**Tethered underwater inspection vehicle**

**Who needs it**
- Inspection contractors and search teams who must see dam faces, harbour walls and wrecks without sending a diver.
- An integrator adds the surface unit and the tether, and sets up each vehicle for one customer's water.

**What it must do**
- Dive to 305 m in fresh water or sea water, 0 to 30 °C.
- Push with at least 100 N ahead, 60 N to either side and 90 N up or down.
- Send live pictures from ahead and astern. Each view steers 45° up, down, left and right.
- Light the view ahead with at least 4,000 lumens.
- Hover at almost no weight. The crew changes from sea to fresh water at the waterside, without tools.
- Be hauled back on its tether with 600 N, with no pull on the electrical connections.
- Survive a 200 N knock on any outer part.
- Let a failed drive unit be changed without opening the main dry space. One flooded drive unit must not flood the rest.

**Limits**
- At most 850 mm long, 550 mm wide and 420 mm high, with its own cables fitted.
- At most 25 kg in air, for two people to carry.

**What it connects to**
- Surface unit: 375 V DC, 1,500 W at most.
- Tether: 15.2 mm thick, with two power cores, an earth, two data pairs and an aramid strength core.

**Making and price**
- 40 a year, at a middle price for professional gear.
- The maker is a small machine shop. It has no budget for moulds or casting patterns, and one fitter builds each vehicle.

The designer's answer:

**What 305 m does to a plastic tube**

I start with pressure: 1,025 kg/m³ × 9.81 × 305 m gives 3.07 MPa. The dry space is a tube with a clear dome at each end, because both views need glazing and a tube is what a lathe makes well.

Aluminium would be thinner and would shed heat. But nine mounts, pads and legs sit on this hull, and in aluminium each needs a weld or several sealed screws. PVC takes solvent cement, does not corrode beside stainless screws and turns easily. I choose PVC hollow bar, turned to 160 mm outside and 131 mm inside.

The 14.5 mm wall carries 2 × 3.07 × 80² / (80² − 65.5²) = 18.6 MPa at the bore. As a long tube with a modulus of 2.9 GPa it buckles at about 6.7 MPa. An 8 mm wall would buckle at about 1 MPa by the same formula, so thin pipe is out. Holes are the weak spots: at their edges I expect about 3 × 18.6 − 9.3 = 47 MPa, against roughly 60 for PVC in short compression at 20 °C, and less at 30 °C. That needs a pressure test with time at depth, since PVC creeps.

The front dome is acrylic, 76.2 mm in radius and 6 mm thick: 3.07 × 76.2 / 12 = 19.5 MPa. A PVC ring nut, M166 × 2, clamps it.

**How many thrusters, and where they point**

A 79 mm propeller at 4,500 rpm should give about 35 N. That estimate waits for a tank test, and the layout follows from it. Two thrusters pointing straight aft can't push sideways. Four at 45° give 4 × 35 × 0.707 = 99 N ahead, just short. At 30° they give 121 N ahead and 70 N sideways, so 30° it is. Two vertical thrusters give 70 N, which is too little; three give 105 N. Two stand beside the bow and one at the stern, so they also control pitch.

All seven are alike but for the hand of their propellers. The propeller takes about 0.17 N m and the two shaft seals 0.03, which is exactly the motor's rated 0.2 N m. There is no reserve in continuous running; the drivers allow 7 A, about 0.3 N m, for peaks. A gearbox would add wear and noise for nothing, so the motor drives directly through a sleeve coupling.

At depth the water pushes the 6 mm shaft inward with 3.07 × 28.3 mm² = 87 N. With 35 N of thrust, the 696 bearing sees 122 N, and passes it through the motor mount to a rib in the can. Outward thrust meets a wave washer of 48 N.

The can is 2 inch aluminium tube, which cools the motor through an aluminium jacket. Nose and cap are turned acetal. The shroud is turned PVC with a straight 82 mm throat, so the propeller comes off once its nut is undone.

**Changing a thruster from outside**

Each can has a welded hollow stub that plugs into a 38 mm thick PVC mount. A threaded stub would need a nut inside the closed wire way. Instead, two M8 cone-point screws bear on the collar's 35° back and draw the can into its saddle. A glass-sealed feed-through in the stub keeps a flooded can's water out of the hull.

A 200 N knock on the shroud's far end acts 108 mm from the stub: 21.6 N m. If the saddle gave no help, the stub's 14 mm neck would see 84 MPa, which is close to what welded 6061 stands. The shroud's four M3 struts are weaker. The knock lands 41 mm beyond them and puts 200 × 41 / (4 × 50 × 0.707) = 58 N across each. Over 27 mm of free length, clamped at both ends, that is about 580 MPa in the core, and A4-70 yields at 450.

The side blocks, rear arms and lamp block are milled from PVC plate and bonded over hollow dowels that seal the wire ways. The stern thruster hangs on a screwed boom, because it must come off before the hull opens.

**Heat, in a hull that insulates**

Seven motors at 4.8 A take 34 A at 24 V, so one 50 A converter feeds them. A smaller one feeds control, cameras and lamps, which then outlive a thruster fault. PVC won't carry the heat away, so the tail closure is aluminium. The converter sits on a milled bridge that is screwed to this ring, and the ring's rim, skirt and back stand in the water. I estimate the converter's base at 45 to 48 K over the water, so up to 78 °C in water of 30 °C; the converter bought must be rated for that.

The boards stand on a bent aluminium tray fixed to the same ring, and all of it slides out astern. Leads from the hull wall, most of them under ducts, end in two 25-way plugs and a separate 375 V plug, fitted from the front once the tray is home. Tray and ring are earthed through the tether.

**Looking astern under a thruster**

Each camera has a pan servo and a tilt servo in bent 1.5 mm aluminium brackets. The front camera weighs 45 g; about 37 mm ahead of its axis, that is 0.016 N m against the servo's rated 0.06. Its lens swings on a 61.6 mm radius inside the dome's 70.2 mm.

Astern, the vertical thruster is in the way. A dome on the hull's axis would look straight at its can. I lower the dome 16 mm and hang the head upside down, with its pivot 25 mm below the axis; the thruster's lowest point is 23 mm below. Looking level, I estimate that about a sixth of the picture is still hidden, and less looking down. The view upward is poor.

Two lamps of 2,800 lumens face ahead, with a 2 W lamp astern. Reflector and window take about a sixth of the light, so a front pair of 2,200 would leave 3,640 lumens, 360 short. Water cools them, so the controller must hold the front pair to a twentieth in air and keep the rear one off.

**Weight that changes with the water**

The vehicle displaces about 20 litres, so going from sea to fresh water costs 20 × 0.025 kg, or 5 N. A stainless slug of 36 × 12 mm weighs 0.8 N in water, and six of them make the difference. Slugs and foam spacers are strung on a rod inside each flooded PVC skid. One thumb screw frees the front cap and the whole string; a knurled nut frees the slugs. A foam float over the stern adds the lift that the hull lacks.

**The tether's pull**

The aramid core is hitched to a pin potted in a splice sleeve. A second pin hands the pull to a rope, which runs to a shackle on the handle, so the connector leads stay slack. The rope lies 5 mm off centre, so at 600 N the nearer wall takes about 400 N; the 8 mm rope pin reaches 2 mm into it and bears with 25 MPa. The handle is bolted from inside the hull, over aluminium washers.

**Building and opening it**

At 40 a year, every mechanical piece I make comes from bar, pipe, plate, sheet or foam; motors, propellers, seals, servos, cameras, converters and connectors are bought. The fitter bonds the mounts, lays the wires, tests each thruster by vacuum and plugs in the six side ones. Then come tray, domes, boom with the seventh, float and skids.

To open the hull, he takes off the front dome and pulls three plugs, removes float, boom and ring screws, and pushes the ring out with three M5 screws.

**Check against the brief**

The model that follows has neither the side sockets' feed-throughs nor the clear upward view astern, which are asked for below. The feed-throughs, thicker shroud struts and the buyer's answer hold up its release.

- Depth 305 m at 0 to 30 °C: to be tested in the warmest water, where PVC is weakest; the hull's holes are the concern, and a thicker wall the remedy.
- Thrust: to be tested; 121, 70 and 105 N are estimates. The 70 and 105 N count reversed propellers at the full 35 N; the tank test must show at least 30 N in reverse.
- Front view: met, 45° each way; at full pan and full downward tilt together, a skid's tip stands in the picture.
- Rear view: missed upward. The head turns 45°, but I estimate that over half the picture is hidden at 20° up and nearly all at 45°. Clearing it takes a pair of vertical thrusters beside the stern instead of the one behind the dome, a shorter float with the lost lift made up in foam elsewhere, and drivers held to 6 A so that all eight stay within the 50 A converter: is the upward view worth an eighth thruster and a new trim to the buyer?
- Light: to be tested, and the LEDs' cooling with it; the two give 5,600 lumens before losses in reflector and window, and about 5,600 × 0.9 × 0.92 = 4,640 after them.
- Hover and change of water: the change needs no tools; trim is to be tested in a tank. The centre of buoyancy is only about 13 mm above that of mass, so righting is gentle.
- 600 N pull: to be tested.
- 200 N knock: missed on the shrouds, whose struts must become M5; the rest is to be tested, the stub's neck first.
- Drive unit changed from outside: missed on six of the seven. Two set screws and one plug free each, and domes and tail closure stay shut. But on the six side units the wire way into the dry hull lies open meanwhile, so the change needs a dry place and a new vacuum test. Each of these sockets must end in a sealed feed-through onto which the stub plugs directly, as the ways beside the bow are too short for a plug's slack; whether the contacts meet unseen is to be tried. All four horizontal thrusters' wire ways break into their sockets at 30°, right at the stub's end, so the side blocks and the rear arms must be laid out anew to seat it. A front horizontal thruster comes out only after its vertical neighbour, and the stern one only after the float. Keeping a flood in one can: to be tested.
- Size: met, 759 × 494 mm and about 365 mm high over the cable loop, against 850 × 550 × 420; rigid parts reach 323 mm.
- Mass: met, 20.4 kg of the 25 allowed.
- Supply: to be tested with the tether. In steady running the thrusters take 806 W; at the drivers' limit they take 7 × 7 A × 24 V = 1,176 W, and the smaller converter gives up to 150 W, before losses in converters and tether. That leaves 174 W for the losses; if they take more, the drivers' limit must come down.
- Tether: met; the sleeve's bore is 15.5 mm for its 15.2, and three power and four data contacts take its cores.
- No moulds or patterns: met, as all I make is cut or bent from stock. Price: not costed; that needs quotes for the bought parts and the shop's hours.

design.py (build123d, millimetres) builds the pieces and their assembly, and ends with product, the parts list, where each made piece names the folder of its shop programs. Its other words: bodies: what moves as one, the first standing still; joins: how the copies of a body hold; joints: a tree, each at 0 in the pose drawn; cables: drawn only; order: each copy with the way it comes from, and how far; show: about six seconds of the product at work; yearly: how many are made in a year; spec: the ratings, loads, sizes and flows of such a product; drives: what moves each axis; tools: tool points with their payload; balances: it walks, flies, swims or balances. Part 1 of 4:

FILE: design.py
"""Tethered inspection ROV: a PVC pressure hull with two camera domes, seven shrouded thrusters and two ballast skids."""
import math
from collections import namedtuple
from functools import cache

from build123d import *

# x runs aft from the collar's face and y to starboard. Heights count from the hull's axis.

# A drilled hole: d is its finished or thread size, depth that of the full diameter, thread the tapped length, seat a counterbore (d, depth), flat a floor without a point.
Bore = namedtuple("Bore", "at along d depth thread pitch sink ream seat flat", defaults=(0, 0, 0, False, None, False))
Groove = namedtuple("Groove", "r z0 z1")
COARSE = {2: 0.4, 3: 0.5, 4: 0.7, 5: 0.8, 6: 1, 8: 1.25}
UP, DOWN, AFT, AHEAD = (0, 0, 1), (0, 0, -1), (1, 0, 0), (-1, 0, 0)
PORT, STARBOARD = SIDES = (-1, 1)


def polar(r, angle):
    return r * math.cos(math.radians(angle)), r * math.sin(math.radians(angle))


def rise(r, offset):
    """Height of a circle above its centre, that far to the side."""
    return math.sqrt(r * r - offset * offset)


def point(frame, x, y, z):
    return tuple(frame.from_local_coords((x, y, z)))


def radial(angle):
    """A frame on the hull's axis whose z points outward, so many degrees up from starboard."""
    return Plane(origin=(0, 0, 0), x_dir=AFT, z_dir=(0, *polar(1, angle)))


# ---------------------------------------------------------------- hull and domes
AXIS_Z = 178
HULL_R, HULL_X0, HULL_X1 = 80, 12, 476
HULL_BORE_R = 65.5
LAND_R, FRONT_LAND_X, REAR_LAND_X = 83, 37, 460
COLLAR_R, COLLAR_L, COLLAR_LIP = 86.5, 34, 6
COLLAR_PITCH = 2  # M166 x 2
DOME_R = 76.2
DOME_WALL, DOME_FLANGE_R = 6, 81.5
BIG_CORD, BIG_GLAND, BIG_GROOVE = 3.53, 2.8, 4.8  # AS568 200 series
CORD, GLAND, GROOVE = 1.78, 1.4, 2.4  # AS568 000 series
DOME_SEAL_R = 77
RING_X0, RING_WEB_X, RING_X1 = 434, 475, 485
RING_BORE_R, RING_SEAL_X = 54, (458, 466)
STERN_X, SKIRT_T = 496, 3
REAR_DOME_R, REAR_DOME_WALL, REAR_FLANGE_R, REAR_SEAL_R, DOME_RING_R = 48, 5, 54, 47, 62.5
REAR_DOME_X, REAR_DOME_Z = RING_X1 + REAR_DOME_WALL, -16  # low, so that its camera looks under the stern thruster
DOME_SCREWS = [polar(58.5, a) for a in range(0, 360, 60)]  # about the dome's axis
RING_SCREW_R = 74.5
RING_SCREWS = [polar(RING_SCREW_R, a) for a in range(-30, 211, 48)]
JACK_HOLES = [polar(RING_SCREW_R, a) for a in (-14, 90, 194)]  # M5 x 35 screws in them push the ring out until both O-rings are free
BULKHEAD_SCREWS = [polar(59, a) for a in range(0, 181, 60)]
SADDLE_WASHER_L, SADDLE_WASHER_W, SADDLE_WASHER_Z = 24, 20, 61.5  # a flat seat in the bore
ALONG_X = Plane(origin=(0, 0, 0), x_dir=DOWN, z_dir=AFT)
REAR_DOME_AXIS = Plane(origin=(0, 0, REAR_DOME_Z), x_dir=DOWN, z_dir=AFT)

# ---------------------------------------------------------------- thruster: z from the cap's seam to the propeller, x toward its mount
CAN_R, CAN_L = 25.4, 82  # 2 inch tube
CAN_BORE_R, CAN_SCREW_Z, CAN_EDGE = 22, 78.5, 0.6
CAN_RIB_R, CAN_RIB_W = 21.2, 3
PORT_Z = CAN_L / 2
CAP_RIM, CAP_H, CAP_FLAT_R = 5, 12, 10
CAP_THREAD_R, CAP_SPIGOT, CAP_ROOM_R, CAP_FLOOR_Z = 23, 12.5, 17, -2  # M46 x 1
PLUG_THREAD, PLUG_STEM, PLUG_R, PLUG_H = 8, 9, 8, 7  # M8 x 1
MOTOR_R, MOTOR_Z0, MOTOR_Z1, MOTOR_PILOT_R, MOTOR_SCREW_R, MOTOR_SHAFT_R, MOTOR_TIP_Z = 20, 12, 70, 6.5, 12.5, 2.5, 82
MOUNT_R, MOUNT_T, MOUNT_RIM_T, MOUNT_PILOT_R = 17.5, 3, 1.5, 8
MOUNT_PIN_X, MOUNT_PIN_D, MOUNT_PIN_L = -13, 3, 10  # takes the motor's torque and clocks its terminals
COUPLING_R, COUPLING_Z0, COUPLING_SCREW_Z, FLAT = 6, 74, (78, 87), 0.5
BEARING_R, BEARING_Z, BEARING_W = 7.5, 92, 5  # 696
CLIP_Z = BEARING_Z + BEARING_W
WAVE_GAP, WAVE_R0, WAVE_R1, WAVE_T, WAVE_TURNS, WAVE_CRESTS = 2, 6, 7.3, 0.3, 3, 7  # crests of a turn, up and down
SEAL_R, SEAL_W = 8, 7  # two of 6 x 16 x 7 in tandem, with grease between them
SHAFT_R, SHAFT_Z0, SHAFT_Z1 = 3, 82.5, 147
NOSE_Z0, NOSE_CONE_Z, NOSE_Z1, NOSE_TIP_R = 71.7, 88, 118, 16
NOSE_FLOOR_Z = 75.4  # of the leak probe's chamber
RETAINER_T, RETAINER_SCREW_R = 3, 12
PROP_R, PROP_Z, PROP_PITCH, HUB_R, HUB_Z0, HUB_Z1, PIN_Z, PIN_L = 39.5, 133, 48, 6.5, 125, 139, 126.5, 10  # pitch, hub and pin
BLADE = [(5, 9, 2.6), (11, 14, 2.4), (18, 22, 2), (25, 26, 1.8), (31.5, 23, 1.5), (36.5, 15, 1.2), (PROP_R, 4, 0.8)]  # radius, chord, thickness
SHROUD_Z0, SHROUD_Z1, SHROUD_R0, SHROUD_R1, SHROUD_WALL = 100, 149, 54, 43, 3.5
THROAT_R, THROAT_Z = PROP_R + 1.5, PROP_Z - 3  # straight from here on, so that the propeller comes off by its nut alone
SHROUD_TAPER = math.degrees(math.atan2(SHROUD_R0 - SHROUD_R1, SHROUD_Z1 - SHROUD_Z0))
STRUT_Z, STRUT_L, STRUT_FREE = 108, 40, 31
STRUT_R = SHROUD_R0 - (STRUT_Z - SHROUD_Z0) * math.tan(math.radians(SHROUD_TAPER))
STRUTS = [Plane(origin=(*polar(STRUT_R, a), STRUT_Z), z_dir=(*polar(1, a), math.tan(math.radians(SHROUD_TAPER)))) for a in range(45, 360, 90)]
STUB_ROOT_R, STUB_NECK_R, STUB_COLLAR_R, STUB_R, STUB_BORE_R = 5, 7, 11, 6, 3.25
STUB_SHOULDER, STUB_COLLAR, STUB_STEP, STUB_FEED, STUB_SEALS, STUB_END = 24, 37, 42, 44.5, (45, 48.4), 52.5  # from the can's axis
STUB_TAPER, COLLAR_PLAY, SPIGOT_PLAY = 35, 0.03, 0.08  # the collar bears before the sealing spigot can
# Two cone-point set screws bear on the collar's tapered back. At 1.5 N m each they draw the can into its saddle with about 850 N, and can take up 1 mm
LOCK_D, LOCK_L, LOCK_TIP_R, LOCK_X, LOCK_OFFSET = 8, 12, 1, 32, 6
FEED_R, FEED_L = 3.2, 10  # sealed feed-through, and its plug
JACKET_Z0, JACKET_Z1, JACKET_GAP = 24, 66, 10

VECTOR = 30  # of the horizontal thrusters, from the hull's axis
LIFT_AT, FRONT_AT, REAR_AT, STERN_AT = (78, 154), (131, 135), (381, 211), (571, -4)
VC, VS = polar(1, VECTOR)
LIFT = {s: Plane(origin=(LIFT_AT[0], s * LIFT_AT[1], PORT_Z), x_dir=(0, -s, 0), z_dir=DOWN) for s in SIDES}
FRONT = {s: Plane(origin=(FRONT_AT[0], s * FRONT_AT[1], 0), x_dir=(VS, -s * VC, 0), z_dir=(VC, s * VS, 0)) for s in SIDES}
REAR = {s: Plane(origin=(REAR_AT[0], s * REAR_AT[1], 0), x_dir=(-VS, -s * VC, 0), z_dir=(VC, -s * VS, 0)) for s in SIDES}
STERN = Plane(origin=(STERN_AT[0], 0, STERN_AT[1]), x_dir=AHEAD, z_dir=UP)

# ---------------------------------------------------------------- mounts
PLATE, EDGE_R, SADDLE_FACE = 38, 4, 18.5  # the last: from a can's axis to the face of its mount
BLOCK_X0, BLOCK_X1, NOTCH_Z, SADDLE_Z0, SADDLE_END_R = 48, 207, -21, -11.5, 6
ARM_X0, ARM_X1 = 378, 438
WAY_D, FRONT_WAY_X, REAR_WAY_X, SOCKET_END = 10, 192, 392, 54  # wire ways
WAY_X = (LIFT_AT[0], FRONT_WAY_X, REAR_WAY_X)
LAMP_WAY_D, LAMP_WAY_L, LAMP_WAY_SLANT = 5, 32, 28
DOWEL_D, DOWEL_L, DOWEL_IN = 18, 20, 8  # a hollow dowel locates the mount and seals each way with a cemented socket joint
ARM_SCREWS, ARM_SCREW_Y = [(427, -10), (427, 10)], 121.4
BOOM_X0, BOOM_FOOT_X, BOOM_FOOT_Z, BOOM_TOP, BOOM_WAY_X, BOOM_WAY_Z = 399, 451, 78, 104.5, 420, 94
BOOM_SCREWS, BOOM_SCREW_Z = [(x, y) for x in (BOOM_X0 + 9, BOOM_FOOT_X - 9) for y in (-13, 13)], 100
BOOM_DROP, BOOM_DROP_X, BOOM_DROP_L, BOOM_FEED_Z = 10, 502, 68, 76
WAY_PLUG_D, WAY_PLUG_L = 12, 5
PAD_X0, PAD_X1, PAD_W, PAD_TOP, PAD_ANGLE = 50, 170, 44, 100, 43
PAD = {PORT: radial(180 - PAD_ANGLE), STARBOARD: radial(PAD_ANGLE)}
PAD_SCREWS = [(PAD_X0 + 6, -16), (PAD_X1 - 6, 16)]
SOCKET_X0, SOCKET_X1, SOCKET_W, SOCKET_H, INLINE_X1, WHIP_D = 52, 82, 25, 15, 132, 9
STEM_X, STEM_D, STEM_PITCH, STEM_L = (SOCKET_X0 + SOCKET_X1) / 2, 12.7, 1.27, 46  # 1/2-20 UNF
STEM_HOLE_D, STEM_NUT_T = 13, 5
FACE_SEAL_R = 7.5
LAMP_Y, LAMP_W, LAMP_H, LAMP_L, LAMP_CORNER, WINDOW_T = 120, 42, 32, 17, 4, 6
LAMP_ROOM_R, LAMP_FLOOR, LAMP_SEAL_R, LAMP_WIRE_X = 10.25, 8, 11.75, 8.5
LED_W, LED_T = 13.5, 1.5
LAMP_SCREWS = [(x, y) for x in (-16, 16) for y in (-10.5, 10.5)]
LAMP = {s: Plane(origin=(BLOCK_X0, s * LAMP_Y, 0), x_dir=(0, -s, 0), z_dir=AHEAD) for s in SIDES}
# The rear lamp hangs under the rear leg's arch, where the hull shades the dome and the stern thruster from it
BELLY_WAY_Y, LAMP_BLOCK_X0, LAMP_BLOCK_X1, LAMP_BLOCK_RIM, REAR_LAMP_Z = 20, 379, 409, 1, -112
BELLY_WAY = (REAR_WAY_X, BELLY_WAY_Y, -rise(HULL_R, BELLY_WAY_Y))
REAR_LAMP = Plane(origin=(LAMP_BLOCK_X1, BELLY_WAY_Y - LAMP_WIRE_X, REAR_LAMP_Z), x_dir=(0, 1, 0), z_dir=AFT)

# ---------------------------------------------------------------- handle, float and rigging
HANDLE_X0, HANDLE_X1, HANDLE_TOP, HANDLE_T, POST_W, GRIP_H, HANDLE_EDGE_R = 176, 327, 142, 25, 26, 29, 5
MORTISE_Z = 76
POST_X = (HANDLE_X0 + POST_W / 2, HANDLE_X1 - POST_W / 2)
HANDLE_BOLT_L, HANDLE_BOLT_HOLE = 40, 6.6
BELLY, PORT_SEAT_R = 288, 79  # all leads through the belly lie on this line, which the front pan servo passes by as the tray slides in
SENSOR_X = {"depth": 160, "temperature": 130}
SENSOR_PORTS = {name: Plane(origin=(x, *polar(PORT_SEAT_R, BELLY)), x_dir=AFT, z_dir=radial(BELLY).z_dir) for name, x in SENSOR_X.items()}
KEY_PORTS = [Plane(origin=(x, 0, -PORT_SEAT_R), z_dir=DOWN) for x in POST_X]  # plugged; a key reaches the handle's bolts through them
FLOAT_X0, FLOAT_X1, FLOAT_Z0, FLOAT_Z1, FLOAT_HALF, FLOAT_EDGE_R, FLOAT_HOLE_R = 344, 636, 62, 118, 106, 8, 55
FLOAT_BOLTS, FLOAT_SPOT_Z = [(374, -32), (374, 32)], 72
FLOAT_SCREWS = [(475, -12), (475, 12)]
FLOAT_TUBE_R, FLOAT_TUBE_WALL = 4, 1.5  # the screws clamp these tubes and not the foam
SHACKLE_X, SHACKLE_Z, SHACKLE_REACH, SHACKLE_R, WIRE_D = 301, 130, 26, 16, 5
LINK_L, LINK_R = 50, 9
LINK_X = SHACKLE_X + SHACKLE_REACH + SHACKLE_R - WIRE_D + LINK_R
SPLICE_R, SPLICE_TAIL_R, SPLICE_TAIL_Z, SPLICE_L, TETHER_D = 16.5, 11.5, 88, 125, 15.2
# From the sleeve's mouth: an open room for the rope's eye, then resin round 25 of the whips' jackets, 32 of joints and 25 of the tether's jacket
POT_R, POT_TAIL_R, POT_Z0, WHIP_IN, TETHER_IN, POT_Z1 = 14, 10, 37, 62, 94, 119
ROPE_PIN_D, ROPE_PIN_L, ROPE_PIN_Z, ROPE_CLIP_X = 8, 32, 20, 11.6
SPLICE_PIN_D, SPLICE_PIN_L = 6, 26  # for the tether's aramid core; it lies across the step in the bore
SPLICE_PIN_Z = SPLICE_TAIL_Z - SPLICE_PIN_D / 2
ROPE_AT, WHIP_MOUTH, WHIP_AT, WHIP_POTTED = -5, (6.2, 6.9), (3.7, 8.6), (2.8, 7)  # across the sleeve: the eye; a whip at the mouth, beside the pin and in the resin
SPLICE = Plane(origin=(509, -134, 78), x_dir=(6, 97, 0), z_dir=(97, -6, -79))
ROPE_PIN, SPLICE_PIN = [Plane(origin=point(SPLICE, 0, 0, z), x_dir=SPLICE.z_dir, z_dir=SPLICE.x_dir) for z in (ROPE_PIN_Z, SPLICE_PIN_Z)]
ROPE_R, BURY_R, BRAID_DEPTH, BRAID_ROWS = 4, 8.4, 1.4, 24  # hollow braid; it swells where the tails of both eyes are buried in it
EYE_X, EYE_R = LINK_X + LINK_L + LINK_R, WIRE_D / 2 + ROPE_R + 0.1
HITCH, HITCH_R = Plane(origin=(EYE_X + 8, -1, SHACKLE_Z), x_dir=UP, z_dir=AFT), 11.5
EYE_LEGS = {PORT: [(431, -26, 125)], STARBOARD: [(439, -16, 131)]}
TIES = {PORT: (0.42, 0.69, 0.87), STARBOARD: (0.31, 0.57, 0.8)}
ROPE = [(452, -78, 127), (452, -95, 127), (453, -112, 123), (461, -127, 113), (479, -137, 100), point(SPLICE, ROPE_AT, 0, 0)]

# ---------------------------------------------------------------- skids
SKID_D, SKID_WALL = 48.3, 5.1  # 1-1/2 inch schedule 80 pipe
SKID_R, SKID_X0, SKID_X1, SKID_Y = SKID_D / 2, -99, 605, 78
SKID_Z, SKID_BORE_R = SKID_R - AXIS_Z, SKID_R - SKID_WALL
SKID_SEAT_R, SKID_PLUG_L = 19.5, 20  # the ends are bored for the caps
KNOB_X, FLOOD_X, FLOOD_D = -89, -52, 12
LEG_X, LEG_W, LEG_FOOT_T, FOOT_ANGLE, LEG_EDGE_R = (56, 426), 32, 7, 72, 2
LEG_ARCH_Z, LEG_SCREWS = -94.5, [(x, y) for x in (-8, 8) for y in (-20, 20)]
# Slugs and foam spacers are strung on a rod in any order: a slug weighs 0.8 N in water, and its place trims the pitch. Drawn for sea water; fresh water takes three a side
SLUG_R, SLUG_L, SPACER_L = 18, 12, 68
STRING = [SPACER_L] * 3 + [SLUG_L, SPACER_L] + [SLUG_L] * 5 + [SPACER_L] * 4
ROD_X0, ROD_L, STRING_X0 = SKID_X0 + 4, 675, SKID_X0 + SKID_PLUG_L
SLUG_X, SPACER_X = [[STRING_X0 + sum(STRING[:k]) for k, bead in enumerate(STRING) if bead == length] for length in (SLUG_L, SPACER_L)]
STRING_X1 = STRING_X0 + sum(STRING)

# ---------------------------------------------------------------- tray, boards and camera heads
TRAY_T, TRAY_BEND_R, TRAY_Z, TRAY_HALF, TRAY_X0, TRAY_LIP_Z = 3, 4, -24, 50, 58, 6
TRAY_LIP_HALF, TRAY_NECK_X, GUARD_X0, GUARD_X1 = 30, 68, 92, 296
BULKHEAD_R, BULKHEAD_Z0, BULKHEAD_WINDOWS = 64.5, -10, [(0, 34, 10), (33, 6, 10)]  # y, z, radius
DISC_R, DISC_T = 65.2, 6
DISC_X = TRAY_X0 - DISC_T
BOARD_T, STANDOFF, BOARD_W, BOARD_INSET = 1.6, 8, 96, 4.5
BOARD_Z = TRAY_Z + STANDOFF
CONTROL_L, CONTROL_X, DRIVER_L, DRIVER_X = 90, 148, 110, (252, 366)
CONTROL_PLUGS = {"supply": (39, -24), "front link": (39, 0), "rear link": (39, 20), "port lamp": (-30, -43), "starboard lamp": (-30, 43), "rear lamp": (-14, 43),
                 "front pan": (-40, -28), "front tilt": (-40, -16), "front camera": (-40, -5), "compass": (-40, 10), "leak": (-40, 26),
                 "modem": (-14, -43), "switch": (0, -43), "depth": (13, -43), "temperature": (28, -43), "rear pan": (0, 43), "rear tilt": (14, 43), "rear camera": (28, 43)}
SUPPLY_PLUG_PITCH, LAMP_PLUG_PITCH = 7.92, 2.5  # the outer poles of a three-pole JST VH; JST XH
CHANNELS = [(x, s) for x in (-24, 24) for s in SIDES]
MOTOR_PLUG_Y, LEAK_PLUG_DX, DRIVER_SUPPLY, DRIVER_LINK = 41, 16, (49, 0), (-50, 0)
# A bought module: its place along the tray, its sizes and the spacing of its four tapped feet.
Module = namedtuple("Module", "x length width height feet_x feet_y")
CONVERTER, AUXILIARY = Module(360, 117, 61, 13, 106.7, 50.8), Module(274, 37, 58, 13, 26.2, 47.2)  # full brick and quarter brick
MODEM, SWITCH, COMPASS = Module(215, 64, 46, 18, 57, 39), Module(135, 44, 44, 13, 37, 37), Module(84, 26, 26, 9, 20, 20)
BRICKS, DESICCANT_X = (CONVERTER, AUXILIARY), 170
BRIDGE_X0, BRIDGE_HALF, BRIDGE_T, BRIDGE_FOOT_X = 298, 48, 10, 422
BRIDGE_Z = TRAY_Z - TRAY_T - BRIDGE_T
BRIDGE_SCREWS = [polar(60, a) for a in (235, 305)]
EARTH_AT, LUG_T = (75, -38, TRAY_Z), 1.6
SHEET, BEND_R = 1.5, 1.5
# A 13 g micro servo, from the face of its horn.
SERVO_X0, SERVO_X1, SERVO_W, SERVO_H, SERVO_LID, SERVO_TOP, SERVO_BOSS_R, SPLINE_R = -16.7, 6.1, 12.2, 30.9, -8.2, -4.2, 5.8, 2.4
EAR_Z, EAR_T, EAR_X, HORN_Y, HORN_T = -15, 2.5, (-19.2, 8.6), (-6.5, 6.5), 2
# A camera head: x looks out of the dome from the point where pan and tilt axes cross.
Head = namedtuple("Head", "frame half floor strip back base_w camera camera_t lens_r lens_tip")
FRONT_HEAD = Head(Plane(origin=(COLLAR_LIP, 0, 0), x_dir=AHEAD, z_dir=UP), 34, 31, 24, DISC_X - COLLAR_LIP, 48, 38, 8, 14, 60)
REAR_HEAD_X = 467  # as near the dome as the pan servo, from which it hangs, can come to the ring's web
REAR_HEAD = Head(Plane(origin=(REAR_HEAD_X, 0, -25), x_dir=AFT, z_dir=DOWN), 22, 29, 18, REAR_HEAD_X - RING_X0, 38, 32, 8, 7, 35)
CRADLE_FACE, CRADLE_BACK, CRADLE_Z0, CRADLE_Z1, CAMERA_SCREW_Z, PIVOT_GAP = 14.5, -10, -14, 24, (-10, 10), 2.5
CRADLE_CORNER = 11  # off the pivot leg, so that it clears the heat bridge at full pan and tilt
BASE_SCREWS = [(-14, -4), (14, -4)]
SHIELD_Z, SHIELD_TIP, SHIELD_W, SHIELD_SCREWS = 54, 29, 60, [(-20, 38), (20, 38)]
NOSE_PROBE_AT, HULL_PROBE_AT, PROBE_T = (12.5, 4, MOTOR_Z1 + MOUNT_T), (TRAY_X0, -10, -51.5), 1.6
DISC_WINDOW = (18, 10)  # height, radius
LEAD_ARCH, LEAD_SAG = (-2, 45), (-28, -14)  # x, z of the front head's slack: the camera's leads arch over the cradle, the tilt servo's sags behind it
DUCT_W, DUCT_H, DUCT_WALL, DUCT_X0, DUCT_X1 = 12, 5, 1, 46, 400
DUCT_ANGLE = {PORT: 180, STARBOARD: 0, "boom": 106, "belly": BELLY}
# Angle and radius. They pass over ducts, bolts and connector nuts; the lowest lets the front pan servo's lead through, and bilge water to the leak probe.
DISC_NOTCHES = [*[(a, 10) for a in DUCT_ANGLE.values()], (90, 13), (PAD_ANGLE, 18), (180 - PAD_ANGLE, 18), (270, 13)]
# 25-way D-sub, IEC 60807-3 shell B: length and width of flange, rear shell, the socket's and the plug's nose, and the panel cut-out.
HARNESS_FLANGE, HARNESS_SHELL, SOCKET_NOSE, PLUG_NOSE, HARNESS_CUT = (53, 12.5), (41.3, 10.7), (38.4, 7.9), (39.8, 9.2), (42.5, 11.4)
HARNESS_T, HARNESS_BACK, HARNESS_SCREWS, HARNESS_WAYS, CONTACT_PITCH, CONTACT_ROWS = 1, 10, (-23.52, 23.52), 25, 2.77, 2.84
JACK_POST_H, JACK_POST_STUD, JACK_POST_TAP = 6.4, 12, 5
HARNESS_H = 2 * HARNESS_T + JACK_POST_H + HARNESS_BACK
HARNESS = {s: Plane(origin=(DISC_X, s * 41, -2), x_dir=UP, z_dir=AHEAD) for s in SIDES}
SUPPLY, SUPPLY_THREAD = Plane(origin=(DISC_X, -36, -42), x_dir=UP, z_dir=AHEAD), 12  # M12 x 1
SUPPLY_D, CLIP_X = 5, (112, 170, 240)
SUPPLY_Z = TRAY_Z - TRAY_T - 1 - SUPPLY_D / 2


def feet(module):
    return [(module.x + a * module.feet_x / 2, b * module.feet_y / 2) for a in SIDES for b in SIDES]


def board_holes(length):
    return [(a * (length / 2 - BOARD_INSET), b * (BOARD_W / 2 - BOARD_INSET)) for a in SIDES for b in SIDES]


STANDOFFS = [(x + u, v) for x, length in ((CONTROL_X, CONTROL_L), *((x, DRIVER_L) for x in DRIVER_X)) for u, v in board_holes(length)]


# ================================================================ features
def traced(points, closed=True):
    """Lines (start, end) and arcs (start, middle, end) through corners (x, y) and rounded corners (x, y, radius)."""
    spots, nodes = [Vector(p[0], p[1]) for p in points], []
    for k, p in enumerate(points):
        if len(p) == 2:
            nodes.append([spots[k]])
            continue
        a, b = (spots[k - 1] - spots[k]).normalized(), (spots[(k + 1) % len(spots)] - spots[k]).normalized()
        half = math.acos(a.dot(b)) / 2
        nodes.append([spots[k] + a * (p[2] / math.tan(half)), spots[k] + (a + b).normalized() * (p[2] / math.sin(half) - p[2]), spots[k] + b * (p[2] / math.tan(half))])
    path = []
    for k, node in enumerate(nodes):
        path += [node] * (len(node) == 3)
        after = nodes[(k + 1) % len(nodes)][0]
        if (closed or k < len(nodes) - 1) and (after - node[-1]).length > 1e-6:
            path.append([node[-1], after])
    return [[(v.X, v.Y) for v in edge] for edge in path]


def outline(points, plane=Plane.XY):
    with BuildSketch(plane) as sketch:
        with BuildLine():
            for edge in traced(points):
                (Line if len(edge) == 2 else ThreePointArc)(*edge)
        make_face()
    return sketch.sketch


def turn(points, frame=Plane.XY, mode=Mode.ADD):
    """Revolves corners (radius, height) about the frame's z."""
    revolve(outline(points, Plane(origin=frame.origin, x_dir=frame.x_dir, z_dir=-frame.y_dir)), Axis(frame.origin, frame.z_dir), mode=mode)


def band(a0, a1, b0, b1, *radius):
    return [(a0, b0, *radius), (a1, b0, *radius), (a1, b1, *radius), (a0, b1, *radius)]


def chamfered(r, z0, z1, edge):
    return [(r - edge, z0), (r, z0 + edge), (r, z1 - edge), (r - edge, z1)]


def slab(points, z0, z1, plane=Plane.XY, mode=Mode.ADD):
    extrude(outline(points, plane.offset(z0)), amount=z1 - z0, dir=plane.z_dir, mode=mode)


def groove(grooves, to_r, frame=Plane.XY):
    for g in grooves:
        turn(band(g.r, to_r, g.z0, g.z1), frame, Mode.SUBTRACT)


def pitch_of(hole):
    return hole.pitch or COARSE[hole.d]


def core_of(hole):
    """The drill's size."""
    return round((hole.d - pitch_of(hole)) * 20) / 20 if hole.thread else hole.d - 0.2 * hole.ream


def drill(holes, lead=2):
    for h in holes:
        r, core = h.d / 2, core_of(h) / 2
        wall = [(r, h.thread), (core, h.thread)] if 0 < h.thread < h.depth else [(r, h.depth - 1), (core, h.depth - 1)] if h.ream else []
        floor_r = core if wall else r
        mouth = [(h.sink / 2, -lead), (h.sink / 2, 0), (r, h.sink / 2 - r)] if h.sink else [(h.seat[0] / 2, -lead), (h.seat[0] / 2, h.seat[1]), (r, h.seat[1])] if h.seat else [(r, -lead)]
        turn([(0, -lead), *mouth, *wall, (floor_r, h.depth), (0, h.depth + (0 if h.flat else floor_r * math.tan(math.radians(31))))], Plane(origin=h.at, z_dir=h.along), Mode.SUBTRACT)


def tapped(at, along, d, screw, flat=False):
    """A blind thread for a screw that goes in so far."""
    return Bore(at, along, d, screw + 3.2 * COARSE[d], screw + 1.5 * COARSE[d], flat=flat)


def tapped_through(at, along, d, wall, pitch=0):
    return Bore(at, along, d, wall + 4 * (pitch or COARSE[d]), wall + 2.2 * (pitch or COARSE[d]), pitch)


def inward(frame):
    return tuple(-frame.z_dir)


# ================================================================ hull and domes
HULL_OUT = [(DOME_SEAL_R, HULL_X0), (DOME_SEAL_R, HULL_X0 + BIG_GLAND), (LAND_R - 1.3, HULL_X0 + BIG_GLAND), (LAND_R, HULL_X0 + BIG_GLAND + 1.3), (LAND_R, FRONT_LAND_X),
            (HULL_R, FRONT_LAND_X + 3), (HULL_R, REAR_LAND_X - 4), (LAND_R, REAR_LAND_X), (LAND_R, HULL_X1)]
HULL_IN = [(HULL_BORE_R + 1, HULL_X0), (HULL_BORE_R, HULL_X0 + 1), (HULL_BORE_R, HULL_X1 - 3), (HULL_BORE_R + 1, HULL_X1)]
HULL_RELIEF = Groove(LAND_R - 1.5, COLLAR_L - 4, COLLAR_L)
LEGS = [Plane.YZ.offset(x) for x in LEG_X]
MORTISES = [band(x - POST_W / 2 - 0.1, x + POST_W / 2 + 0.1, -HANDLE_T / 2 - 0.1, HANDLE_T / 2 + 0.1, HANDLE_EDGE_R) for x in POST_X]
BOOM_FLAT = band(BOOM_X0 - 0.5, BOOM_FOOT_X + 0.5, -30, 30)
HULL_WALL = HULL_R - HULL_BORE_R
FACE_SEALS = [(BOOM_WAY_X, BOOM_FOOT_Z), *[(x, MORTISE_Z) for x in POST_X]]
HULL_HOLES = [  # each blind one leaves 3 of wall or more
    *[Bore((x, s * HULL_R, 0), (0, -s, 0), WAY_D, HULL_WALL + 1, seat=(DOWEL_D, DOWEL_IN)) for s in SIDES for x in WAY_X], Bore(BELLY_WAY, UP, WAY_D, HULL_WALL + 4, seat=(DOWEL_D, DOWEL_IN)),
    *[Bore(point(PAD[s], STEM_X, 0, HULL_R), inward(PAD[s]), STEM_HOLE_D, HULL_WALL + 1) for s in SIDES],
    Bore((BOOM_WAY_X, 0, BOOM_FOOT_Z), DOWN, 2 * STUB_BORE_R, HULL_WALL), *[Bore((x, 0, MORTISE_Z), DOWN, HANDLE_BOLT_HOLE, HULL_WALL) for x in POST_X],
    *[tapped(point(PAD[s], x, y, rise(HULL_R, y)), inward(PAD[s]), 3, 8.4) for s in SIDES for x, y in PAD_SCREWS],
    *[tapped((x, y, BOOM_FOOT_Z), DOWN, 4, 8, flat=True) for x, y in BOOM_SCREWS],
    *[tapped((x, y, FLOAT_SPOT_Z), DOWN, 4, 8, flat=True) for x, y in FLOAT_BOLTS],
    *[tapped((x, s * rise(HULL_R, z), z), (0, -s, 0), 4, 8, flat=True) for s in SIDES for x, z in ARM_SCREWS],
    *[tapped((x + dx, y, -rise(HULL_R, y)), UP, 4, 8, flat=True) for x in LEG_X for dx, y in LEG_SCREWS],
    *[tapped((HULL_X1, y, z), AHEAD, 5, 11) for y, z in RING_SCREWS],
    *[tapped_through(tuple(port.origin), inward(port), PLUG_THREAD, HULL_WALL, 1) for port in (*KEY_PORTS, *SENSOR_PORTS.values())]]


def make_hull():
    with BuildPart() as hull:
        turn(HULL_OUT + HULL_IN[::-1], ALONG_X)
        groove([HULL_RELIEF], COLLAR_R, ALONG_X)
        for mortise in MORTISES:
            slab(mortise, MORTISE_Z, LAND_R, mode=Mode.SUBTRACT)
        slab(BOOM_FLAT, BOOM_FOOT_Z, LAND_R, mode=Mode.SUBTRACT)
        for x, z in FACE_SEALS:
            groove([Groove(FACE_SEAL_R, z - GLAND, LAND_R)], FACE_SEAL_R + GROOVE, Plane(origin=(x, 0, 0)))
        with BuildSketch(Plane.XY.offset(FLOAT_SPOT_Z)):
            with Locations(*FLOAT_BOLTS):
                Circle(4.5)
        extrude(amount=10, mode=Mode.SUBTRACT)
        with BuildSketch(*KEY_PORTS, *SENSOR_PORTS.values()):
            Circle(PLUG_R + 2)
        extrude(amount=5, mode=Mode.SUBTRACT)
        drill(HULL_HOLES)
    return hull.part


COLLAR_OUT = [(COLLAR_R - 3, 0), (COLLAR_R, 0, 2), (COLLAR_R, COLLAR_L, 1.5), (COLLAR_R - 2, COLLAR_L)]
COLLAR_IN = [(DOME_R + 1, 0), (DOME_R + 1, COLLAR_LIP), (LAND_R, COLLAR_LIP), (LAND_R, COLLAR_L)]
COLLAR_RELIEF = Groove(LAND_R + 0.2, COLLAR_LIP, HULL_X0)
COLLAR_HOLES = [Bore((*polar(81.5, a), 0), UP, 3, 3) for a in range(30, 360, 60)]  # for a pin spanner


def make_collar():
    with BuildPart() as collar:
        turn(COLLAR_OUT + COLLAR_IN[::-1])
        groove([COLLAR_RELIEF], HULL_R)
        drill(COLLAR_HOLES)
    return collar.part


def dome_profiles(r, wall, flange_r):
    """Outside and inside, from the seat to the crown; the sphere's centre is at z = 0."""
    return [(flange_r, -wall), (flange_r, 0), (r, 0), (r, r, r), (0, r)], [(r - wall + 0.3, -wall), (r - wall, 0), (r - wall, r - wall, r - wall), (0, r - wall)]


def dome(*sizes):
    outside, inside = dome_profiles(*sizes)
    with BuildPart() as shell:
        turn(outside + inside[::-1])
    return shell.part


def make_front_dome():
    return dome(DOME_R, DOME_WALL, DOME_FLANGE_R)


def make_rear_dome():
    return dome(REAR_DOME_R, REAR_DOME_WALL, REAR_FLANGE_R)


RING_SPIGOT_R, WINDOW_R = HULL_BORE_R - 0.1, REAR_DOME_R - REAR_DOME_WALL
RING_OUT = [(RING_SPIGOT_R - 1, RING_X0), (RING_SPIGOT_R, RING_X0 + 2.5), (RING_SPIGOT_R, HULL_X1), (LAND_R, HULL_X1), (LAND_R, STERN_X, 1.5), (LAND_R - 2, STERN_X)]
RING_WET = [(0, RING_X1), (LAND_R - SKIRT_T, RING_X1), (LAND_R - SKIRT_T, STERN_X - 0.5), (LAND_R - SKIRT_T + 0.5, STERN_X)]
RING_DRY = [(RING_BORE_R, RING_X0), (RING_BORE_R, RING_WEB_X), (0, RING_WEB_X)]
RING_GROOVES = [Groove(HULL_BORE_R - BIG_GLAND, x, x + BIG_GROOVE) for x in RING_SEAL_X]
RING_HOLES = [*[Bore((RING_X1, y, z), AHEAD, 5.5, RING_X1 - HULL_X1 + 0.5) for y, z in RING_SCREWS], *[tapped_through((RING_X1, y, z), AHEAD, 5, RING_X1 - HULL_X1) for y, z in JACK_HOLES],
              *[tapped((RING_X1, y, REAR_DOME_Z + z), AHEAD, 3, 5) for y, z in DOME_SCREWS]]
RING_TAPS = [*[tapped((RING_X0, y, z), AFT, 3, 7) for y, z in BULKHEAD_SCREWS], *[tapped((RING_X0, y, z), AFT, 4, 8) for y, z in BRIDGE_SCREWS]]


def make_rear_ring():
    """Closes the stern and carries the tray; its rim, skirt and back stand in open water and give off the converters' heat."""
    with BuildPart() as ring:
        turn(RING_OUT + (RING_DRY + RING_WET)[::-1], ALONG_X)
        turn(band(0, WINDOW_R, RING_X0, RING_X1), REAR_DOME_AXIS, Mode.SUBTRACT)
        groove(RING_GROOVES, HULL_R, ALONG_X)
        groove([Groove(REAR_SEAL_R, RING_X1 - GLAND, RING_X1)], REAR_SEAL_R + GROOVE, REAR_DOME_AXIS)
        drill(RING_HOLES + RING_TAPS)
    return ring.part


DOME_RING_OUT = [(DOME_RING_R, RING_X1), (DOME_RING_R, STERN_X, 1), (DOME_RING_R - 2, STERN_X)]
DOME_RING_IN = [(REAR_FLANGE_R + 0.8, RING_X1), (REAR_FLANGE_R + 0.3, RING_X1 + 0.5), (REAR_FLANGE_R + 0.3, REAR_DOME_X), (REAR_DOME_R + 1, REAR_DOME_X), (REAR_DOME_R + 1, STERN_X - 2), (REAR_DOME_R + 3, STERN_X)]
DOME_RING_HOLES = [Bore((STERN_X, y, z), AHEAD, 3.4, STERN_X - RING_X1 + 0.5) for y, z in DOME_SCREWS]


def make_dome_ring():
    with BuildPart() as ring:
        turn(DOME_RING_OUT + DOME_RING_IN[::-1], ALONG_X)
        drill(DOME_RING_HOLES)
    return ring.part


def washer_hole(d):
    return Bore((0, 0, SADDLE_WASHER_Z), UP, d, HULL_BORE_R - SADDLE_WASHER_Z + 1)


def saddle_washer(d):
    with BuildPart() as washer:
        slab(band(-SADDLE_WASHER_L / 2, SADDLE_WASHER_L / 2, -SADDLE_WASHER_W / 2, SADDLE_WASHER_W / 2), SADDLE_WASHER_Z, HULL_R)
        turn(band(0, HULL_BORE_R, -SADDLE_WASHER_L, SADDLE_WASHER_L), ALONG_X, Mode.INTERSECT)
        drill([washer_hole(d)])
    return washer.part


def make_handle_washer():
    return saddle_washer(HANDLE_BOLT_HOLE)


def make_connector_washer():
    return saddle_washer(STEM_HOLE_D)


# ================================================================ mounts
SOCKET_FLOOR = STUB_STEP + 1
SOCKET_LEAD = [(STUB_R + 0.55, SOCKET_FLOOR), (STUB_R, SOCKET_FLOOR + 1.5)]  # 20 degrees, for the O-ring


def stub_axis(thruster):
    return Plane(origin=point(thruster, 0, 0, PORT_Z), z_dir=thruster.x_dir)


def taper_at(r):
    """How far from the can's axis the collar's tapered back has that radius."""
    return STUB_COLLAR - (STUB_COLLAR_R - COLLAR_PLAY - r) / math.tan(math.radians(STUB_TAPER))


def lock_sunk():
    """How deep a set screw's top lies when its 90 degree point meets the taper: the plane that touches both cones passes through both their apexes."""
    along = polar(math.sqrt(2), STUB_TAPER)[1]
    apex = along * (LOCK_X - taper_at(0)) - rise(1, along) * LOCK_OFFSET
    return PLATE / 2 - apex - LOCK_TIP_R - LOCK_L


def lock_holes(thruster):
    way = Vector((0, -1, 0) if thruster is STERN else UP)
    mouth = Vector(point(thruster, LOCK_X, 0, PORT_Z)) - way * (PLATE / 2)
    return [tapped(tuple(mouth + way.cross(thruster.x_dir) * (s * LOCK_OFFSET)), tuple(way), LOCK_D, math.ceil(lock_sunk() + LOCK_L)) for s in SIDES]


def socket_holes(thruster):
    """The seat for the collar of a thruster's wire stub, the bore for its seals, and the threads of its two set screws."""
    way = tuple(thruster.x_dir)
    return [Bore(point(thruster, SADDLE_FACE, 0, PORT_Z), way, 2 * STUB_COLLAR_R, SOCKET_FLOOR - SADDLE_FACE, ream=True, flat=True),
            Bore(point(thruster, SOCKET_FLOOR, 0, PORT_Z), way, 2 * STUB_R, SOCKET_END - SOCKET_FLOOR, ream=True), *lock_holes(thruster)]


def lead_in(thruster):
    turn([(0, SOCKET_FLOOR), *SOCKET_LEAD, (0, SOCKET_LEAD[1][1])], stub_axis(thruster), Mode.SUBTRACT)


def face_at(thruster, x):
    """Where the face under a horizontal thruster crosses that x."""
    x0 = point(thruster, SADDLE_FACE, 0, 0)[0]
    return point(thruster, SADDLE_FACE, 0, (x - x0) / VC)[:2]


SADDLE = [(0, SADDLE_Z0), (CAN_R, SADDLE_Z0, SADDLE_END_R), (CAN_R, NOSE_Z1), (0, NOSE_Z1)]
ROOT_Y = -77
BLOCK_PLAN = [(BLOCK_X0, ROOT_Y), (BLOCK_X0, -LIFT_AT[1], 3), (LIFT_AT[0], -LIFT_AT[1]), point(FRONT[PORT], -30, 0, NOTCH_Z)[:2],
              (*point(FRONT[PORT], SADDLE_FACE, 0, NOTCH_Z)[:2], 7), face_at(FRONT[PORT], BLOCK_X1), (BLOCK_X1, ROOT_Y)]
ARM_PLAN = [(ARM_X0, ROOT_Y), face_at(REAR[PORT], ARM_X0), face_at(REAR[PORT], ARM_X1), (ARM_X1, ROOT_Y)]


def way_hole(x, s, depth):
    return Bore((x, s * HULL_R, 0), (0, s, 0), WAY_D, depth, seat=(DOWEL_D, DOWEL_L - DOWEL_IN + 0.5))


def lamp_way(s):
    along, across = polar(1, LAMP_WAY_SLANT)
    return Bore(point(LAMP[s], LAMP_WIRE_X, 0, 0), (along, -s * across, 0), LAMP_WAY_D, LAMP_WAY_L)


def block_holes(s):
    return [way_hole(LIFT_AT[0], s, 24), way_hole(FRONT_WAY_X, s, 26), *socket_holes(LIFT[s]), *socket_holes(FRONT[s]), lamp_way(s), *[tapped(point(LAMP[s], x, y, 0), AFT, 3, 7) for x, y in LAMP_SCREWS]]


def arm_holes(s):  # the can covers the screws' counterbores
    face = -face_at(REAR[PORT], ARM_SCREWS[0][0] - 4)[1]
    return [way_hole(REAR_WAY_X, s, 62), *socket_holes(REAR[s]), *[Bore((x, s * rise(HULL_R, z), z), (0, s, 0), 4.5, ARM_SCREW_Y - HULL_R + 2) for x, z in ARM_SCREWS],
            *[Bore((x, s * face, z), (0, -s, 0), 8, face - ARM_SCREW_Y, flat=True) for x, z in ARM_SCREWS]]


def mount(x0, x1, plan, thrusters, holes):
    with BuildPart() as arm:
        slab(band(x0, x1, -PLATE / 2, PLATE / 2, EDGE_R), 0, REAR_AT[1], Plane.XZ)
        slab(plan, -PLATE, PLATE, mode=Mode.INTERSECT)
        turn(band(0, HULL_R, HULL_X0, HULL_X1), ALONG_X, Mode.SUBTRACT)
        for thruster in thrusters:
            turn(SADDLE, Plane(origin=thruster.origin, x_dir=-thruster.x_dir, z_dir=thruster.z_dir), Mode.SUBTRACT)
        drill(holes)
        for thruster in thrusters:
            lead_in(thruster)
    return arm.part


def mirrored(piece):
    with BuildPart() as other:
        add(piece)
        mirror(about=Plane.XZ, mode=Mode.REPLACE)
    return other.part


@cache
def make_port_side_block():
    return mount(BLOCK_X0, BLOCK_X1, BLOCK_PLAN, (LIFT[PORT], FRONT[PORT]), block_holes(PORT))


def make_starboard_side_block():
    return mirrored(make_port_side_block())


@cache
def make_port_rear_arm():
    return mount(ARM_X0, ARM_X1, ARM_PLAN, (REAR[PORT],), arm_holes(PORT))


def make_starboard_rear_arm():
    return mirrored(make_port_rear_arm())


BOOM_FACE_X, BOOM_NECK_X = STERN_AT[0] - SADDLE_FACE, STERN_AT[0] - SHROUD_R0 - 2
BOOM_PROFILE = [(BOOM_X0, BOOM_FOOT_Z), (BOOM_FOOT_X, BOOM_FOOT_Z), (BOOM_FOOT_X, LAND_R + 2, 7), (STERN_X + 3, LAND_R + 2, 7), (STERN_X + 3, 40, 4), (526, 20, 3),
                (BOOM_FACE_X, 20), (BOOM_FACE_X, 58), (BOOM_NECK_X, 86, 7), (BOOM_NECK_X, BOOM_TOP, 4), (BOOM_X0, BOOM_TOP, 4)]
DROP = (polar(1, BOOM_DROP)[1], 0, -polar(1, BOOM_DROP)[0])
BOOM_WAYS = [Bore((BOOM_X0, 0, BOOM_WAY_Z), AFT, WAY_D, 106, seat=(WAY_PLUG_D, WAY_PLUG_L)), Bore((BOOM_DROP_X, 0, BOOM_TOP), DROP, WAY_D - 1, BOOM_DROP_L, seat=(WAY_PLUG_D, WAY_PLUG_L + 2))]
BOOM_HOLES = [*socket_holes(STERN), Bore((BOOM_WAY_X, 0, BOOM_FOOT_Z), UP, WAY_D - 1, BOOM_WAY_Z - BOOM_FOOT_Z),
              *[Bore((x, y, BOOM_TOP), DOWN, 4.5, BOOM_TOP - BOOM_FOOT_Z + 1, seat=(8, BOOM_TOP - BOOM_SCREW_Z)) for x, y in BOOM_SCREWS], *[tapped((x, y, BOOM_TOP), DOWN, 4, 10.5) for x, y in FLOAT_SCREWS]]


def make_stern_boom():
    """Reaches over the rear ring, inside the float, to the stern thruster; it unplugs at its foot and comes off to open the hull."""
    with BuildPart() as boom:
        slab(BOOM_PROFILE, -PLATE / 2, PLATE / 2, Plane.XZ)
        turn(SADDLE, Plane(origin=STERN.origin), Mode.SUBTRACT)
        drill(BOOM_WAYS + BOOM_HOLES)
        lead_in(STERN)
    return boom.part


WAY_PLUG_OUT = [(WAY_PLUG_D / 2 - 0.55, 0), (WAY_PLUG_D / 2 - 0.05, 0.5), (WAY_PLUG_D / 2 - 0.05, WAY_PLUG_L)]


def make_way_plug():
    with BuildPart() as plug:
        turn([(0, 0), *WAY_PLUG_OUT, (0, WAY_PLUG_L)])
    return plug.part


DOWEL_OUT = chamfered(DOWEL_D / 2 - 0.05, 0, DOWEL_L, 0.5)


def make_way_dowel():
    with BuildPart() as dowel:
        turn([(WAY_D / 2, 0), *DOWEL_OUT, (WAY_D / 2, DOWEL_L)])
    return dowel.part


PAD_Z0 = 76
PAD_PLAN = band(PAD_X0, PAD_X1, -PAD_W / 2, PAD_W / 2, 2)
PAD_HOLES = [Bore((STEM_X, 0, PAD_TOP), DOWN, STEM_HOLE_D, 22), *[Bore((x, y, PAD_TOP), DOWN, 3.4, 23, sink=6.3) for x, y in PAD_SCREWS]]


def make_connector_pad():
    with BuildPart() as pad:
        slab(PAD_PLAN, PAD_Z0, PAD_TOP)
        fillet(pad.edges().group_by(Axis.Z)[-1], 1)
        turn(band(0, HULL_R, HULL_X0, HULL_X1), ALONG_X, Mode.SUBTRACT)
        drill(PAD_HOLES)
    return pad.part


LAMP_PLAN = [(a * x, b * y) for a, b in ((1, 1), (-1, 1), (-1, -1), (1, -1)) for x, y in [(LAMP_W / 2, LAMP_H / 2 - LAMP_CORNER), (LAMP_W / 2 - LAMP_CORNER, LAMP_H / 2)][::a * b]]
LAMP_HOLES = [*[Bore((x, y, LAMP_L), DOWN, 3.4, LAMP_L + 0.5) for x, y in LAMP_SCREWS], Bore((LAMP_WIRE_X, 0, LAMP_FLOOR), DOWN, 3.4, LAMP_FLOOR + 0.5)]
WINDOW_HOLES = [Bore((x, y, WINDOW_T), DOWN, 3.4, WINDOW_T + 0.5) for x, y in LAMP_SCREWS]


def make_lamp_body():
    with BuildPart() as body:
        slab(LAMP_PLAN, 0, LAMP_L)
        turn(band(0, LAMP_ROOM_R, LAMP_FLOOR, LAMP_L), mode=Mode.SUBTRACT)
        groove([Groove(LAMP_SEAL_R, 0, GLAND), Groove(LAMP_SEAL_R, LAMP_L - GLAND, LAMP_L)], LAMP_SEAL_R + GROOVE)
        drill(LAMP_HOLES)
    return body.part


def make_lamp_window():
    with BuildPart() as window:
        slab([(*p, 3) for p in LAMP_PLAN], 0, WINDOW_T)
        drill(WINDOW_HOLES)
    return window.part

LAMP_BLOCK_PROFILE = band(-LAMP_W / 2 - LAMP_BLOCK_RIM, LAMP_W / 2 + LAMP_BLOCK_RIM, -LAMP_H / 2 - LAMP_BLOCK_RIM, -REAR_LAMP_Z, EDGE_R)
LAMP_BLOCK_HOLES = [Bore(BELLY_WAY, DOWN, WAY_D, BELLY_WAY[2] - REAR_LAMP_Z + LAMP_WAY_D, seat=(DOWEL_D, DOWEL_L - DOWEL_IN + 0.5)),
                    Bore(point(REAR_LAMP, LAMP_WIRE_X, 0, 0), AHEAD, LAMP_WAY_D, LAMP_BLOCK_X1 - REAR_WAY_X), *[tapped(point(REAR_LAMP, x, y, 0), AHEAD, 3, 7) for x, y in LAMP_SCREWS]]


def make_lamp_block():
    with BuildPart() as block:
        slab(LAMP_BLOCK_PROFILE, LAMP_BLOCK_X0 - LAMP_BLOCK_X1, 0, REAR_LAMP)
        turn(band(0, HULL_R, HULL_X0, HULL_X1), ALONG_X, Mode.SUBTRACT)
        drill(LAMP_BLOCK_HOLES, lead=4)
    return block.part


# ================================================================ handle and float
HANDLE_PROFILE = [(HANDLE_X0, MORTISE_Z), (HANDLE_X0 + POST_W, MORTISE_Z), (HANDLE_X0 + POST_W, HANDLE_TOP - GRIP_H, 7), (HANDLE_X1 - POST_W, HANDLE_TOP - GRIP_H, 7),
                  (HANDLE_X1 - POST_W, MORTISE_Z), (HANDLE_X1, MORTISE_Z), (HANDLE_X1, HANDLE_TOP, 24), (HANDLE_X0, HANDLE_TOP, 24)]
HANDLE_HOLES = [Bore((SHACKLE_X, -HANDLE_T / 2, SHACKLE_Z), (0, 1, 0), WIRE_D + 0.2, HANDLE_T + 0.5)]
HANDLE_TAPS = [tapped((x, 0, MORTISE_Z), UP, 6, SADDLE_WASHER_Z + HANDLE_BOLT_L - MORTISE_Z) for x in POST_X]  # bolted from inside the hull


def make_handle():
    with BuildPart() as handle:
        slab(HANDLE_PROFILE, -HANDLE_T / 2, HANDLE_T / 2, Plane.XZ)
        fillet([e for e in handle.faces().filter_by(Axis.Y).edges() if e.center().Z > HULL_R], HANDLE_EDGE_R)
        drill(HANDLE_HOLES + HANDLE_TAPS)
    return handle.part


FLOAT_SIDE = [(FLOAT_X0, 60, 14), (FLOAT_X0 + 36, FLOAT_HALF, 40), (FLOAT_X1, FLOAT_HALF, 18)]
FLOAT_PLAN = FLOAT_SIDE + [(x, -y, r) for x, y, r in FLOAT_SIDE[::-1]]
FLOAT_SADDLE = [(HULL_R, FLOAT_X0 - 15), (HULL_R, REAR_LAND_X - 35), (LAND_R + 1, REAR_LAND_X - 3), (LAND_R + 1, STERN_X + 4), (HULL_R, STERN_X + 36), (HULL_R, STERN_AT[0])]
FLOAT_CHANNEL = band(BOOM_X0 - 10, STERN_AT[0], -PLATE / 2 - 1, PLATE / 2 + 1, 11)
FLOAT_HOLES = [Bore((x, y, FLOAT_Z1), DOWN, 2 * FLOAT_TUBE_R + 0.2, depth) for spots, depth in ((FLOAT_BOLTS, 47), (FLOAT_SCREWS, 15)) for x, y in spots]


def make_float():
    with BuildPart() as block:
        slab(FLOAT_PLAN, FLOAT_Z0, FLOAT_Z1)
        fillet(block.faces().filter_by(Axis.Z).edges(), FLOAT_EDGE_R)
        with Locations((STERN_AT[0], 0, FLOAT_Z1)):
            Hole(FLOAT_HOLE_R)
        turn([(0, FLOAT_SADDLE[0][1]), *FLOAT_SADDLE, (0, STERN_AT[0])], ALONG_X, Mode.SUBTRACT)
        slab(FLOAT_CHANNEL, FLOAT_Z0, BOOM_TOP, mode=Mode.SUBTRACT)
        drill(FLOAT_HOLES)
    return block.part


def make_long_float_tube():
    return make_sleeve(FLOAT_TUBE_R - FLOAT_TUBE_WALL, FLOAT_TUBE_R, FLOAT_Z1 - FLOAT_SPOT_Z)


def make_short_float_tube():
    return make_sleeve(FLOAT_TUBE_R - FLOAT_TUBE_WALL, FLOAT_TUBE_R, FLOAT_Z1 - BOOM_TOP)


SPLICE_OUT = [(SPLICE_R - 1, 0), (SPLICE_R, 0, 1), (SPLICE_R, SPLICE_TAIL_Z), (SPLICE_TAIL_R, SPLICE_L, 2), (SPLICE_TAIL_R - 2.5, SPLICE_L)]
POT_WALL = [(POT_R, SPLICE_TAIL_Z), (POT_TAIL_R, SPLICE_TAIL_Z), (POT_TAIL_R, POT_Z1)]
SPLICE_IN = [(POT_R + 0.7, 0), (POT_R, 2), *POT_WALL, (TETHER_D / 2 + 0.15, POT_Z1), (TETHER_D / 2 + 0.15, SPLICE_L)]
SPLICE_HOLES = [Bore((SPLICE_R, 0, ROPE_PIN_Z), AHEAD, ROPE_PIN_D, 2 * SPLICE_R + 1, ream=True)]


def make_splice_sleeve():
    """The tether's aramid core is hitched to a potted pin on the step in the bore; the sleeve hands the pull on to the rope's pin, outside the resin."""
    with BuildPart() as sleeve:
        turn(SPLICE_OUT + SPLICE_IN[::-1])
        drill(SPLICE_HOLES)
    return sleeve.part


ROPE_PIN_OUT = chamfered(ROPE_PIN_D / 2 + 0.02, -ROPE_PIN_L / 2, ROPE_PIN_L / 2, 0.3)
ROPE_PIN_GROOVES = [Groove(3, *sorted((s * ROPE_CLIP_X, s * (ROPE_CLIP_X + 0.75)))) for s in SIDES]  # DIN 6799 size 6


def make_rope_pin():
    """Pressed flush into the sleeve's wall, 0.04 tight; two E-clips inside keep it there when the PVC has crept, and come off to renew the rope."""
    with BuildPart() as pin:
        turn([(0, -ROPE_PIN_L / 2), *ROPE_PIN_OUT, (0, ROPE_PIN_L / 2)])
        groove(ROPE_PIN_GROOVES, ROPE_PIN_D)
    return pin.part


# ================================================================ skids
def along_face(centre, r, angle, run):
    """A point on the flat that touches a circle at that angle, so far along it, counter-clockwise."""
    return tuple(c + a + b for c, a, b in zip(centre, polar(r, angle), polar(run, angle + 90)))


SKID_AT = (SKID_Y, SKID_Z)
LEG_SIDE = [(46, LEG_ARCH_Z, 6), (52, -108, 50), (76, -137, 3), (95, -150, 3), (106, -144, 3), (*along_face(SKID_AT, SKID_R + LEG_FOOT_T, FOOT_ANGLE, -12), 12),
            (*along_face(SKID_AT, SKID_R + LEG_FOOT_T, FOOT_ANGLE, 8), 6), (65, -104, 50), (52, -72, 4), (40, -66, 3)]
LEG_PROFILE = LEG_SIDE + [(-y, z, r) for y, z, r in LEG_SIDE[::-1]]
FOOT_AT, FOOT_WAY = along_face(SKID_AT, SKID_R + LEG_FOOT_T, FOOT_ANGLE, 0), polar(1, FOOT_ANGLE)
LEG_HOLES = [*[Bore((y, LEG_ARCH_Z, x), (0, 1, 0), 4.5, 19, sink=9) for x, y in LEG_SCREWS],
             *[Bore((s * FOOT_AT[0], FOOT_AT[1], 0), (-s * FOOT_WAY[0], -FOOT_WAY[1], 0), 5.5, LEG_FOOT_T + 1) for s in SIDES]]


def make_skid_leg():
    """Port and starboard leg are one arch under the hull, so that a knock on one is borne by the whole saddle."""
    with BuildPart() as leg:
        slab(LEG_PROFILE, -LEG_W / 2, LEG_W / 2)
        fillet(leg.faces().filter_by(Axis.Z).edges(), LEG_EDGE_R)
        with BuildSketch():
            Circle(HULL_R)
            with Locations(*[(s * SKID_Y, SKID_Z) for s in SIDES]):
                Circle(SKID_R)
        extrude(amount=LEG_W, both=True, mode=Mode.SUBTRACT)
        drill(LEG_HOLES)
    return leg.part


def foot_way(s):
    return Vector(0, s * FOOT_WAY[0], FOOT_WAY[1])


def skid_holes(s):
    wall, tail = SKID_WALL + 2, radial(90 + 25 * s)
    return [Bore((KNOB_X, 0, SKID_R), DOWN, 5.5, wall), Bore((FLOOD_X, 0, SKID_R), DOWN, FLOOD_D, wall),
            *[tapped_through(tuple(Vector(x, 0, 0) + foot_way(s) * SKID_R), tuple(-foot_way(s)), 5, SKID_WALL) for x in LEG_X],
            *[Bore((x, 0, SKID_R), DOWN, 4, wall) for x in (LEG_X[0] + 60, LEG_X[1] - 60)], Bore(point(tail, SKID_X1 - 30, 0, SKID_R), inward(tail), 4, wall),  # vents
            *[Bore((x, 0, -SKID_R), UP, 5.5, wall) for x in (FLOOD_X, LEG_X[0] + 60, LEG_X[1] - 60, SKID_X1 - 30)]]  # drains


def skid_seat(end, way):
    return [(SKID_SEAT_R + 0.5, end), (SKID_SEAT_R, end + 0.5 * way), (SKID_SEAT_R, end + (SKID_PLUG_L + 1) * way), (SKID_BORE_R, end + (SKID_PLUG_L + 3) * way)]


@cache
def make_port_skid():
    """It floods from end to end."""
    with BuildPart() as tube:
        turn([(SKID_R, SKID_X0), (SKID_R, SKID_X1), *skid_seat(SKID_X1, -1), *skid_seat(SKID_X0, 1)[::-1]], ALONG_X)
        drill(skid_holes(PORT))
    return tube.part


def make_starboard_skid():
    return mirrored(make_port_skid())


SKID_PLUG_R = SKID_SEAT_R - 0.1
SKID_CAP_OUT = [(SKID_PLUG_R - 1, -SKID_PLUG_L), (SKID_PLUG_R, 1 - SKID_PLUG_L), (SKID_PLUG_R, 0), (SKID_R, 0), (SKID_R, SKID_R, SKID_R), (0, SKID_R)]
